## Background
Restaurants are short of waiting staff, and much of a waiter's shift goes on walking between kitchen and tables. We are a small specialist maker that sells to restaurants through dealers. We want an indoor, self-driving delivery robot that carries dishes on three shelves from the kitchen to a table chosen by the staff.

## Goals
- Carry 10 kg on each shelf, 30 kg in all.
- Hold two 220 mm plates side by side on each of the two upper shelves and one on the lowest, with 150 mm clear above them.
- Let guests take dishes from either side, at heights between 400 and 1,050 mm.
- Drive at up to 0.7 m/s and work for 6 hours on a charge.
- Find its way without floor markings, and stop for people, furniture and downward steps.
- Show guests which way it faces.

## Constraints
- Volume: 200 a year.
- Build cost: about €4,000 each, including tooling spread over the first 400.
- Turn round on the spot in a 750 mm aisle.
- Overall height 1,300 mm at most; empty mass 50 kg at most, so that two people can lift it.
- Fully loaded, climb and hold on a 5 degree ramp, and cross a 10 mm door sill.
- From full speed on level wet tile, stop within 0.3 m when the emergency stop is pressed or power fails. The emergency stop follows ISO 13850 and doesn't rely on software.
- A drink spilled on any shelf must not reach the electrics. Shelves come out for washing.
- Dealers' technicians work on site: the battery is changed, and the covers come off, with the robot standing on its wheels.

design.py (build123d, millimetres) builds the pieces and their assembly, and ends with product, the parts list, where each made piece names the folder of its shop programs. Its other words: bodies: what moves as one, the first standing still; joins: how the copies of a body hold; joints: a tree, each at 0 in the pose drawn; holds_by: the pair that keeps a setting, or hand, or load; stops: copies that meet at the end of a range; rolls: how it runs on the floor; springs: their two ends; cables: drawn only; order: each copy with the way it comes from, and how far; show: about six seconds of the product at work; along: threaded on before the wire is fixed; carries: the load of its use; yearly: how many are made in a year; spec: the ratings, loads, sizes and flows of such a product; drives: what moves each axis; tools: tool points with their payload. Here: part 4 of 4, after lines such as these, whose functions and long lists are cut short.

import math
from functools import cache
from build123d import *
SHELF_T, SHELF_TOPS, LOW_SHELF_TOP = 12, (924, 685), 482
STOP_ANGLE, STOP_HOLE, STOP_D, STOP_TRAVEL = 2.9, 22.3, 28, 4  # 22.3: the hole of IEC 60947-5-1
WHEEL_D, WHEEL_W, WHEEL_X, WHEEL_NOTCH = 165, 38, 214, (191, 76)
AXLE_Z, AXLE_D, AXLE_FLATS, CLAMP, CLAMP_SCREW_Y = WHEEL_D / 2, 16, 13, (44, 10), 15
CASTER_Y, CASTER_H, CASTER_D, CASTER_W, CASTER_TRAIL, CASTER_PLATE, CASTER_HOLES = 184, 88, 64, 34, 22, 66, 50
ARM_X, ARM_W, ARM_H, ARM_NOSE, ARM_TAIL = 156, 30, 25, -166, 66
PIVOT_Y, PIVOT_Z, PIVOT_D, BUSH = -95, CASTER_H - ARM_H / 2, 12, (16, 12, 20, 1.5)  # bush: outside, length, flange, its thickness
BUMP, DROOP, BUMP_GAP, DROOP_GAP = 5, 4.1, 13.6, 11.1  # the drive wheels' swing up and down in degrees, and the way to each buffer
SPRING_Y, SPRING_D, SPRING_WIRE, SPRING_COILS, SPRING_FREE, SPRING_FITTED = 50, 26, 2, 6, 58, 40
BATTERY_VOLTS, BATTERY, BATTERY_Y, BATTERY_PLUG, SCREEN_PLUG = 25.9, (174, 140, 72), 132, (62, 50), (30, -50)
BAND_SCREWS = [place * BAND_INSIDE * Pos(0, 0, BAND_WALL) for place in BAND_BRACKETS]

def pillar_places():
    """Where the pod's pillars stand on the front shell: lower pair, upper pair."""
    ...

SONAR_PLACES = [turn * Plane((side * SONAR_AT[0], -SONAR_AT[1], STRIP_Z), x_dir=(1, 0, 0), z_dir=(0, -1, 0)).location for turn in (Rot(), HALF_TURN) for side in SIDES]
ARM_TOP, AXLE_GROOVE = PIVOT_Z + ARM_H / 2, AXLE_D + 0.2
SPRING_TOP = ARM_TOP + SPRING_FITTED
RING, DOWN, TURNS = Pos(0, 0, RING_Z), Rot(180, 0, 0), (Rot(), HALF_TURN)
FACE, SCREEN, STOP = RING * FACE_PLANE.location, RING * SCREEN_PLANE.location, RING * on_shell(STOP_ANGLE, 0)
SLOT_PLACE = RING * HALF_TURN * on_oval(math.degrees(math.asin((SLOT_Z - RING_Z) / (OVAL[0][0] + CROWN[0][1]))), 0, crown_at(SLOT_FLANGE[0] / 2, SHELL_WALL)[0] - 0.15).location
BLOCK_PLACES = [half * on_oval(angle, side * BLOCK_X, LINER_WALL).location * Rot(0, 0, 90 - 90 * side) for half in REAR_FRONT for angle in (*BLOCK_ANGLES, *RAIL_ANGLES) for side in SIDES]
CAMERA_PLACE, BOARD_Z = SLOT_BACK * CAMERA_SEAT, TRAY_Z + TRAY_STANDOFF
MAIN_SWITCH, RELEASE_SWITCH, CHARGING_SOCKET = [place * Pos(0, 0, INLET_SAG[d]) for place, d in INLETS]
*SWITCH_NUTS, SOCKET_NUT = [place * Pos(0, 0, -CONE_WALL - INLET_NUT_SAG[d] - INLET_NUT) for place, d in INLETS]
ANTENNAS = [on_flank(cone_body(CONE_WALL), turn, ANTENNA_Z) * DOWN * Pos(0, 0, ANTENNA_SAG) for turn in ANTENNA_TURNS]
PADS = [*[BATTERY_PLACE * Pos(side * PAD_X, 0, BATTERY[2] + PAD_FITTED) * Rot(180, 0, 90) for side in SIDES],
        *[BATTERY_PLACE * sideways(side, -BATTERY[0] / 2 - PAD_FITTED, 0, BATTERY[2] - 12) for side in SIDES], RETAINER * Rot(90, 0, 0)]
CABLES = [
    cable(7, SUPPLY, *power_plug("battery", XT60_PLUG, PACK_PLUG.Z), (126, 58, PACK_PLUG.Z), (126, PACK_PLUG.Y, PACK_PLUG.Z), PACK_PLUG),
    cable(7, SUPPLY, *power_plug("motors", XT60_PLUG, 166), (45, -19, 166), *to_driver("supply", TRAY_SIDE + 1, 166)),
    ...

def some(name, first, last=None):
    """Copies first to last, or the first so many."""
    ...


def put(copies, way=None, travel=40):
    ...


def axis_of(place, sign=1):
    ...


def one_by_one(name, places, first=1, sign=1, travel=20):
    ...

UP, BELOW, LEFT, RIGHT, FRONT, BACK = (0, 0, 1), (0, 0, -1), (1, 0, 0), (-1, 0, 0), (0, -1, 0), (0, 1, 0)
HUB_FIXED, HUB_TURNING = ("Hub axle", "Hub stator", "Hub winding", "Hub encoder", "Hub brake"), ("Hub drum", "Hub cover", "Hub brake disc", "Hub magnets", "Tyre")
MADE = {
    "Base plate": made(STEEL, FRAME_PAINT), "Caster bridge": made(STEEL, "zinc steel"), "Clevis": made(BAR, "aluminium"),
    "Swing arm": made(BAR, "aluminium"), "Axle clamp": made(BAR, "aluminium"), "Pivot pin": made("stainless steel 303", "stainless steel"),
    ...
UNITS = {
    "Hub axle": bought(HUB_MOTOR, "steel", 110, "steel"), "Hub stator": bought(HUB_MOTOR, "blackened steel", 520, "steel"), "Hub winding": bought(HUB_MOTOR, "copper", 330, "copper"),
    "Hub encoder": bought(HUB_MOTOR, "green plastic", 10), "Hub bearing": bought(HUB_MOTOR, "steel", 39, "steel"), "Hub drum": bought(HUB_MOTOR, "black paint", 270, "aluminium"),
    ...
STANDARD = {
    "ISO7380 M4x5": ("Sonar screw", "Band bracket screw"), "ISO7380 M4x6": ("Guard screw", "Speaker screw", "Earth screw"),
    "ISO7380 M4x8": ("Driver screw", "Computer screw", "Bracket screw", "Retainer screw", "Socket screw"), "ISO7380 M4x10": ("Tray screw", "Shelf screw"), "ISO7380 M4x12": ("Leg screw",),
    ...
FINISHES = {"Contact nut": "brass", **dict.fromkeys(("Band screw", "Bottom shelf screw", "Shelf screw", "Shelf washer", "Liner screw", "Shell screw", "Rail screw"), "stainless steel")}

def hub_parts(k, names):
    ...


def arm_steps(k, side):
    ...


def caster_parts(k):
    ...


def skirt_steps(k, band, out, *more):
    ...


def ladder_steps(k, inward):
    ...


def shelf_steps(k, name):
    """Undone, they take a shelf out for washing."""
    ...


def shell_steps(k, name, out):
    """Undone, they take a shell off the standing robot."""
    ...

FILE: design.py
def block_steps(k):
    """The blocks are bonded in while they are screwed to this robot's liner: so their inserts lie under its holes, whatever the two have shrunk."""
    steps = []
    for n, place in enumerate(BLOCK_PLACES[8 * k - 8:8 * k], 8 * k - 7):
        steps += [{"group": f"block {n}", "steps": [put(f"Shell block-{n}"), put(f"Block insert-{n}", axis_of(place, -1), 10)]}, put(f"@block {n}", axis_of(place, -1), 20)]
    return steps


def weld_nuts(k, holes):
    """On the left (1) or right (2) side: those of the saddle (0) or of the tie plate (1)."""
    return [f"Upright nut-{8 * k - 8 + 4 * end + 2 * holes + n}" for end in (0, 1) for n in (1, 2)]


SCREEN_OUT, STOP_OUT = axis_of(SCREEN), axis_of(STOP)
PILLARS = [RING * place for place in sum(pillar_places(), [])]
RING_STEPS = [
    put("Saddle-1"), put(weld_nuts(1, 0), RIGHT), put(weld_nuts(2, 0), LEFT), put(some("Shelf leg", 4), UP), put(some("Leg screw", 4), BELOW),
    *ladder_steps(1, FRONT), *ladder_steps(2, BACK),
    *[step for k, inward in ((1, RIGHT), (2, LEFT)) for step in ({"group": f"tie {k}", "steps": [put(f"Tie plate-{k}"), put(weld_nuts(k, 1), inward)]}, put(f"@tie {k}", UP))],
    *[put(some(name, first, first + 7), way) for first, way in ((1, LEFT), (9, RIGHT)) for name in ("Tube sleeve", "Upright washer", "Upright bolt")],
    {"put": some("Seam bead", 2), "in_place": "poured"},
    # Each rim is held on shims while its sealant is gunned in and cures
    *[step for k, out in ((1, LEFT), (2, RIGHT)) for step in ({"put": [f"Rim seal-{k}"], "in_place": "poured"}, put(f"Rim-{k}", out, 90))],
]
BACK_STEPS = [
    put("Rear shell-1"), *block_steps(1), put("Screen gasket-1", SCREEN_OUT), put("Touchscreen-1", SCREEN_OUT), put(some("Screen clamp", 2), axis_of(SCREEN, -1)), put(some("Screen screw", 4), axis_of(SCREEN, -1)),
    put("Stop doubler-1", axis_of(STOP, -1)), put(["Stop switch-1", "Stop button-1", "Stop ring-1"], STOP_OUT), put("Stop nut-1", axis_of(STOP, -1)),
]
FRONT_STEPS = [
    put("Front shell-1"), *block_steps(2),
    {"group": "face", "steps": [put("Face pod-1"), put("Face mask-1", FRONT), put(["Face window-1", "Bezel-1"], FRONT), put(some("Eye", 2), BACK), put(some("Lower pillar", 2) + some("Upper pillar", 2), BACK)]},
    put("@face", FRONT, 60), *one_by_one("Pod screw", PILLARS, sign=-1),
    {"group": "slot", "steps": [put("Slot insert-1"), put("Camera holder-1", axis_of(SLOT_PLACE, -1)), put("Depth camera-1", axis_of(CAMERA_PLACE, -1)), put(some("Camera screw", 2), axis_of(CAMERA_PLACE, -1))]},
    put("@slot", axis_of(SLOT_PLACE, -1)),
]
WAIST_SOCKETS = ["Stop socket-1", "Screen socket-1", "Eye socket-1", "Camera socket-1"]
WAIST_STEPS = [
    put("Deck-1"), put("Grommet-1", UP), put(some("Post", 5, 8), UP), put(some("Post screw", 5, 8), BELOW), put("Socket bracket-1", UP), put(some("Socket screw", 2), UP), put(WAIST_SOCKETS, UP),
    # The lugs are screwed to the deck first, and the cone is bonded onto them there
    *[step for n in range(1, 5) for step in ({"group": f"lug {n}", "steps": [put(f"Cone lug-{n}"), put(f"Lug insert-{n}", BELOW)]}, put(f"@lug {n}", UP))],
    put(some("Upper trim", 2), BELOW), put(some("Cone screw", 4), BELOW), put(some("Lidar window", 2), BELOW), put(some("Lower trim", 2), BELOW),
    {"group": "rear cone", "steps": [put("Rear cone-1"), put("Collar-2", UP, 60), *one_by_one("Antenna", ANTENNAS[:1]), put("Main switch-1", axis_of(MAIN_SWITCH)), put("Release switch-1", axis_of(RELEASE_SWITCH)),
                                     *one_by_one("Switch nut", SWITCH_NUTS, sign=-1, travel=30), put("Charging socket-1", axis_of(CHARGING_SOCKET)), put("Socket nut-1", axis_of(CHARGING_SOCKET, -1), 30)]},
    put("@rear cone", BACK, 270),
    {"group": "front cone", "steps": [put("Front cone-1"), put("Collar-1", UP, 60), *one_by_one("Antenna", ANTENNAS[1:], 2)]}, put("@front cone", FRONT, 270),
]
ORDER = [
    put("Base plate-1"), {"group": "bridge", "steps": [put("Caster bridge-1"), caster_parts(2), put(some("Caster screw", 4), BELOW, 20), put(some("Caster nut", 4), UP)]},
    put("@bridge", UP, 60), put(some("Bridge screw", 4), BELOW), put(some("Bridge nut", 4), UP),
    put(some("Wheel guard", 2), UP), put(some("Guard screw", 4), UP), put(some("Spring rod", 2), UP), put(some("Rod screw", 2), BELOW), put(some("Droop buffer", 2), UP, 125),
    *arm_steps(1, 1), *arm_steps(2, -1), {"group": "beam", "steps": [put("Caster beam-1"), caster_parts(1), put(some("Front caster screw", 4), BELOW, 20)]}, put("@beam", UP, 100), put(some("Beam screw", 8), UP),
    put(some("Bump buffer", 2), UP), put(some("Spring", 2), UP), put(some("Spring cap", 2), UP), put(some("Cap screw", 2), UP),
    put(some("Insulator", 2), BELOW), put(some("Insulator", 3, 4), UP), put(some("Charging contact", 2), BELOW), put(some("Contact washer", 2), UP), put(some("Contact nut", 2), UP),
    put(some("Contact terminal", 2), UP), put(some("Terminal washer", 2), UP), put(some("Contact nut", 3, 4), UP), put(some("Cliff sensor", 8), UP), put(some("Cliff sensor nut", 8), UP, 50),
    put("Earth terminal-1", UP), put("Earth screw-1", UP), put(some("Band bracket", 8), UP), put(some("Band bracket screw", 16), UP),
    put(some("Sonar bracket", 4), UP), put(some("Sonar screw", 8), UP), *one_by_one("Sonar", SONAR_PLACES, travel=40), *one_by_one("Sonar nut", SONAR_PLACES, sign=-1, travel=30),
    put(["Motor driver-1", "Speaker-1"], UP, 70), put(some("Driver screw", 4) + some("Speaker screw", 2), UP), put(some("Spacer", 6) + some("Computer spacer", 4), UP), put("Computer-1", UP), put(some("Computer screw", 4), UP),
    {"group": "lidar", "steps": [put("Lidar bracket-1"), put("Lidar-1", UP), put(some("Lidar screw", 4), BELOW)]}, put("@lidar", UP, 140), put(some("Bracket screw", 2), UP),
    {"group": "tray", "steps": [put("Battery tray-1"), put(some("Tray standoff", 8), BELOW), put(some("Retainer nut", 2), FRONT), put(["Power board-1", "Control board-1"], UP),
                                put(some("Power board screw", 4) + some("Control board screw", 4), UP)]},
    put("@tray", UP, 110), {"group": "hood", "steps": [put("Battery hood-1"), *one_by_one("Battery pad", PADS[:4])]}, put("@hood", UP), put(some("Tray screw", 6), UP),
    put(some("Post", 4), UP), put(some("Post screw", 4), BELOW), {"put": some("Cable tie", 2), "in_place": "tied"},
    {"group": "waist", "steps": WAIST_STEPS}, put("@waist", UP), put(some("Deck screw", 4), UP),
    # The saddle's screws and the four plugs are reached through the liner's opening, and later through the pedestal's
    {"group": "ring", "steps": RING_STEPS}, put("@ring", UP, 90), {"put": some("Saddle screw", 4), "path": [[0, 0, 110], [340, 0, 0]]},
    # The pedestal's sealant cures while shims hold it up at its height
    {"put": ["Pedestal seal-1"], "in_place": "poured"}, {"group": "pedestal", "steps": [put("Pedestal-1"), put("Pedestal foam-1", UP)]}, {"put": ["@pedestal"], "path": [[0, 0, 50], [340, 0, 0]]},
    {"group": "back", "steps": BACK_STEPS}, *shell_steps(1, "back", BACK), {"group": "front", "steps": FRONT_STEPS}, *shell_steps(2, "front", FRONT),
    *shelf_steps(1, "Top shelf"), *shelf_steps(2, "Middle shelf"),
    {"group": "Bottom shelf", "steps": [put("Bottom shelf-1"), put(some("Bottom shelf edge", 2), UP)]}, {"put": ["@Bottom shelf"], "path": [[0, 0, 30], [420, 0, 0]]}, *[{"put": some(f"Bottom shelf {part}", 4), "path": [[0, 0, 40], [340, 0, 0]]} for part in ("washer", "screw")],
    *skirt_steps(1, "Band-1", FRONT, put("Wheel ring-1", RIGHT), put("Wheel ring-2", LEFT), put("Wheel disc-1", LEFT), put("Wheel disc-2", RIGHT)), *one_by_one("Band screw", BAND_SCREWS[:4]),
    # Undone, these last steps change the pack, and open the way to the fuses
    put("Battery-1", BACK, 200), {"group": "retainer", "steps": [put("Battery retainer-1"), put("Battery pad-5", FRONT)]}, put("@retainer", BACK), put(some("Retainer screw", 2), BACK),
    *skirt_steps(2, "Band-2", BACK), *one_by_one("Band screw", BAND_SCREWS[4:], 5),
]
JOINS = [
    *[[f"Pivot bush-{n}", f"Swing arm-{(n + 1) // 2}", "press"] for n in range(1, 5)],
    *[[f"{name}-{k}", f"Spring rod-{k}", "press"] for name in ("Bump buffer", "Droop buffer") for k in (1, 2)],
    *[[copy, "Battery tray-1", "press"] for copy in some("Retainer nut", 2) + some("Tray standoff", 8)], *[[f"Clevis dowel-{n}", f"Clevis-{(n + 1) // 2}", "press"] for n in range(1, 5)],
    ["Grommet-1", "Deck-1", "snap"], *[[copy, "Socket bracket-1", "snap"] for copy in WAIST_SOCKETS], ["Cable tie-1", "Post-4", "tie"], ["Cable tie-2", "Post-3", "tie"],
    # A rivet nut bulges behind the tube's wall when it is set; it is drawn plain
    *[[f"Rivet nut-{n + 1}", f"Upright-{n // 4 * 2 + n % 2 + 1}", "crimp"] for n in range(8)],
    # MIG fillet welds, made in a jig
    *[[f"Shelf bar-{bar}", f"Upright-{tube}", "weld"] for k in (1, 2) for bar in (2 * k - 1, 2 * k) for tube in (2 * k - 1, 2 * k)],
    # Projection welds, made before coating
    *[[copy, plate, "weld"] for k in (1, 2) for holes, plate in enumerate(("Saddle-1", f"Tie plate-{k}")) for copy in weld_nuts(k, holes)],
    # The knurled inserts are melted in with a hot tip, not pressed cold
    *[[f"{brass}-{n}", f"{piece}-{n}", "press"] for brass, piece, count in (("Block insert", "Shell block", 16), ("Lug insert", "Cone lug", 4)) for n in range(1, count + 1)],
    *[[copy, shelf, "press"] for first, shelf in ((1, "Top shelf-1"), (5, "Middle shelf-1")) for copy in some("Shelf insert", first, first + 3)],
    # Methacrylate adhesive on the formed covers
    *[[f"{a}-{k}", f"{b}-{k}", "glue"] for a, b in (("Strip", "Skirt"), ("Left grille", "Strip"), ("Right grille", "Strip"), ("Wheel disc", "Wheel ring")) for k in (1, 2)],
    *[[copy, "Skirt-1", "glue"] for copy in some("Wheel ring", 2) + ["Band-1"]], ["Band-2", "Skirt-2", "glue"],
    *[[copy, "Front cone-1", "glue"] for copy in some("Cone lug", 3, 4) + ["Collar-1"]], *[[copy, "Rear cone-1", "glue"] for copy in some("Cone lug", 2) + ["Collar-2"]],
    *[[f"{trim}-{k}", f"Lidar window-{k}", "glue"] for trim in ("Upper trim", "Lower trim") for k in (1, 2)],
    *[[copy, "Rear shell-1", "glue"] for copy in some("Shell block", 8) + ["Stop doubler-1"]], *[[copy, "Front shell-1", "glue"] for copy in some("Shell block", 9, 16) + ["Slot insert-1"]],
    *[[copy, "Face pod-1", "glue"] for copy in some("Lower pillar", 2) + some("Upper pillar", 2)],
    ["Camera holder-1", "Slot insert-1", "glue"],
    # Acrylic cement
    *[[f"Shelf edge-{n}", f"{name} shelf-1", "glue"] for n, name in enumerate(("Top", "Top", "Middle", "Middle"), 1)], *[[copy, "Bottom shelf-1", "glue"] for copy in some("Bottom shelf edge", 2)],
    # The sealant cures in place
    *[[copy, "Liner-1", "glue"] for copy in some("Seam bead", 2)], *[[f"Rim seal-{k}", other, "glue"] for k in (1, 2) for other in (f"Rim-{k}", *some("Liner", 2))],
    *[["Pedestal seal-1", other, "glue"] for other in ("Pedestal-1", *some("Liner", 2))],
    # These are stuck on with double-sided tape or their own adhesive back, not glued
    *[[copy, "Battery hood-1", "glue"] for copy in some("Battery pad", 4)], ["Battery pad-5", "Battery retainer-1", "glue"], ["Pedestal foam-1", "Pedestal-1", "glue"],
    *[[copy, "Face pod-1", "glue"] for copy in ["Face mask-1", "Bezel-1"] + some("Eye", 2)], ["Face window-1", "Face mask-1", "glue"], ["Screen gasket-1", "Rear shell-1", "glue"],
    ["Antenna-1", "Rear cone-1", "glue"], ["Antenna-2", "Front cone-1", "glue"],
]
DRIVE_SIDES, CASTER_ENDS = ((1, 1, "left"), (2, -1, "right")), ((1, -CASTER_Y, "front"), (2, CASTER_Y, "rear"))
TOP_SPEED = 700  # mm a second

product = {
    "name": "Restaurant delivery robot",
    "yearly": 200,
    "pieces": {**{name: {"folder": name.lower().replace(" ", "_"), **piece} for name, piece in MADE.items()}, **UNITS,
               **{name: {"bought": size, **({"finish": FINISHES[name]} if name in FINISHES else {})} for size, names in STANDARD.items() for name in names}},
    "bodies": {
        "frame": ["Base plate-1"],
        "rocker": [*some("Swing arm", 2), "Caster beam-1", *some("Beam screw", 8), "Caster plate-1", *some("Front caster screw", 4), *some("Axle clamp", 2), *some("Clamp screw", 4),
                   *some("Pivot bush", 4), *hub_parts(1, HUB_FIXED), *hub_parts(2, HUB_FIXED)],
        **{f"{word} wheel": hub_parts(k, HUB_TURNING) for k, _, word in DRIVE_SIDES},
        **{f"{word} fork": [f"Caster fork-{k}"] for k, _, word in CASTER_ENDS},
        **{f"{word} caster": [f"Caster wheel-{k}"] for k, _, word in CASTER_ENDS},
        "stop button": ["Stop button-1", "Stop ring-1"],
    },
    "joins": JOINS,
    "joints": [
        {"name": "suspension", "type": "hinge", "on": "frame", "moves": "rocker", "at": [ARM_X, PIVOT_Y, PIVOT_Z], "axis": [1, 0, 0], "range": [-DROOP, BUMP]},
        *[{"name": f"{word} wheel", "type": "hinge", "on": "rocker", "moves": f"{word} wheel", "at": [side * WHEEL_X, 0, AXLE_Z], "axis": [1, 0, 0]} for _, side, word in DRIVE_SIDES],
        *[{"name": f"{word} swivel", "type": "hinge", "on": "rocker" if word == "front" else "frame", "moves": f"{word} fork", "at": [0, y, CASTER_H - 9], "axis": [0, 0, 1]} for _, y, word in CASTER_ENDS],
        *[{"name": f"{word} caster", "type": "hinge", "on": f"{word} fork", "moves": f"{word} caster", "at": [0, y - CASTER_TRAIL, CASTER_D / 2], "axis": [1, 0, 0]} for _, y, word in CASTER_ENDS],
        # The button latches in its own unit, and a clockwise twist lets it go; only its stroke is a joint here
        {"name": "stop", "type": "slide", "on": "frame", "moves": "stop button", "at": list(STOP.position), "axis": axis_of(STOP, -1), "range": [0, STOP_TRAVEL], "holds_by": ["Stop switch-1", "Stop button-1"]},
    ],
    "stops": [{"joint": "suspension", "at": BUMP, "between": ["Swing arm-1", "Bump buffer-1"]}, {"joint": "suspension", "at": -DROOP, "between": ["Swing arm-1", "Droop buffer-1"]}],
    "springs": [{"copy": f"Spring-{k}", "from": ["rocker", [side * ARM_X, SPRING_Y, ARM_TOP]], "to": ["frame", [side * ARM_X, SPRING_Y, SPRING_TOP]]} for k, side, _ in DRIVE_SIDES],
    "drives": [{"joint": f"{word} wheel", "by": [f"Hub stator-{k}", f"Hub magnets-{k}"], "rated": 5, "peak": 13, "speed": round(math.degrees(TOP_SPEED / AXLE_Z)), "brake": True} for k, _, word in DRIVE_SIDES],
    "rolls": {"along": [0, -1, 0], "wheels": [*[[f"{word} wheel", f"Tyre-{k}"] for k, _, word in DRIVE_SIDES], *[[f"{word} caster", f"Caster wheel-{k}"] for k, _, word in CASTER_ENDS]]},
    "tools": [{"on": f"{name} shelf-1", "at": [0, 0, top], "payload_kg": 10} for name, top in zip(("Top", "Middle", "Bottom"), (*SHELF_TOPS, LOW_SHELF_TOP))],
    "carries": [{"on": [f"{name} shelf-1"], "newtons": 100} for name in ("Top", "Middle", "Bottom")],
    # Rails: the pack gives 25.9 V through its protection board. Motor branch: 20 A fuse, 30 A relay, XT60, motor driver (15 A a channel).
    # Logic branch: 5 A fuse, main switch, converters for 12 V 3 A (computer, and through it screen, lidar and camera) and 5 V 3 A (control board, sonars, cliff sensors, eyes, speaker).
    # Switched off, the motors' relay drops at once, and the control board keeps the logic on until the computer has shut down.
    # The dock's contacts and the charging socket each feed the pack through diodes of their own, 29.4 V 4 A, and the control board reads which is live.
    # One wire ties the ground to the base plate, on a spot masked from paint. No two sockets of a board are alike, except the sonars' and cliff sensors', which share one bus.
    # Each hub motor's phases, Hall sensors, encoder and brake coil (24 V 0.3 A) run in one cable through its axle to one channel of the driver, which takes its commands by CAN.
    # The stop button has two channels, with no delay and no software: one contact opens the driver's enable input, the other the relay's coil. Either one lets the brakes
    # fall on, and so does any loss of supply. They hold it loaded on 5 degrees (2.6 of 4.5 N m a wheel), where the tyres need a grip of 0.21.
    # Loaded, on wet tile (0.3), they stop it from top speed in 0.20 m on the level and 0.65 m down 5 degrees.
    # Release branch: 1.1 A resettable fuse, release switch, and through the enable cable to the driver's release input, 25.9 V 0.6 A. It frees both brakes for pushing, with
    # the robot on, stopped or off, and holds the relay open meanwhile. The control board sheds the computer at 23 V, so that a flat pack still feeds this branch.
    # The driver's capacitors are charged through a 0.2 A resettable fuse, a transistor and 22 ohm, for 0.3 s at most. The control board closes the relay only when they are full,
    # and won't drive again if their voltage outlasts a stop.
    # Sonars, and cliff sensors in two chains of four: RS485 to the control board, over its TVS arrays; it biases the idle bus. Eyes: serial, chained. Speaker: the control board's amplifier.
    # On a ramp it starts at 0.1 m/s2, so that wet tyres keep their grip.
    # Backward, on a ramp, near steps on its map, and over floor that the camera hasn't seen, it keeps to 0.3 m/s: a cliff sensor then stops it on the level within 50 of the 69 mm by which it leads the caster.
    # A knock (the control board's accelerometer) or a jump in a wheel's current stops it too.
    # Lidar, depth camera with its microphone, screen and control board (all USB) and the two antennas: the computer. The screen's one USB-C lead carries its 5 V. There is no fan.
    # Only the motor cables' ties are drawn; the other cables are tied to posts and shells too
    "cables": CABLES,
    "order": ORDER,
    "show": [
        {"move": {"roll": -300}, "seconds": 1.2},
        {"move": {"front swivel": 180, "rear swivel": 180}, "seconds": 0.6},
        {"move": {"roll": 500}, "light": True, "seconds": 2},
        {"move": {"roll": 900}, "seconds": 1.6},
        {"move": {"stop": STOP_TRAVEL}, "seconds": 0.4},
    ],
    "spec": {"size": [None, None, 1170], "grams": 45000, "volts": BATTERY_VOLTS, "watts": 70, "run_hours": 6},
}
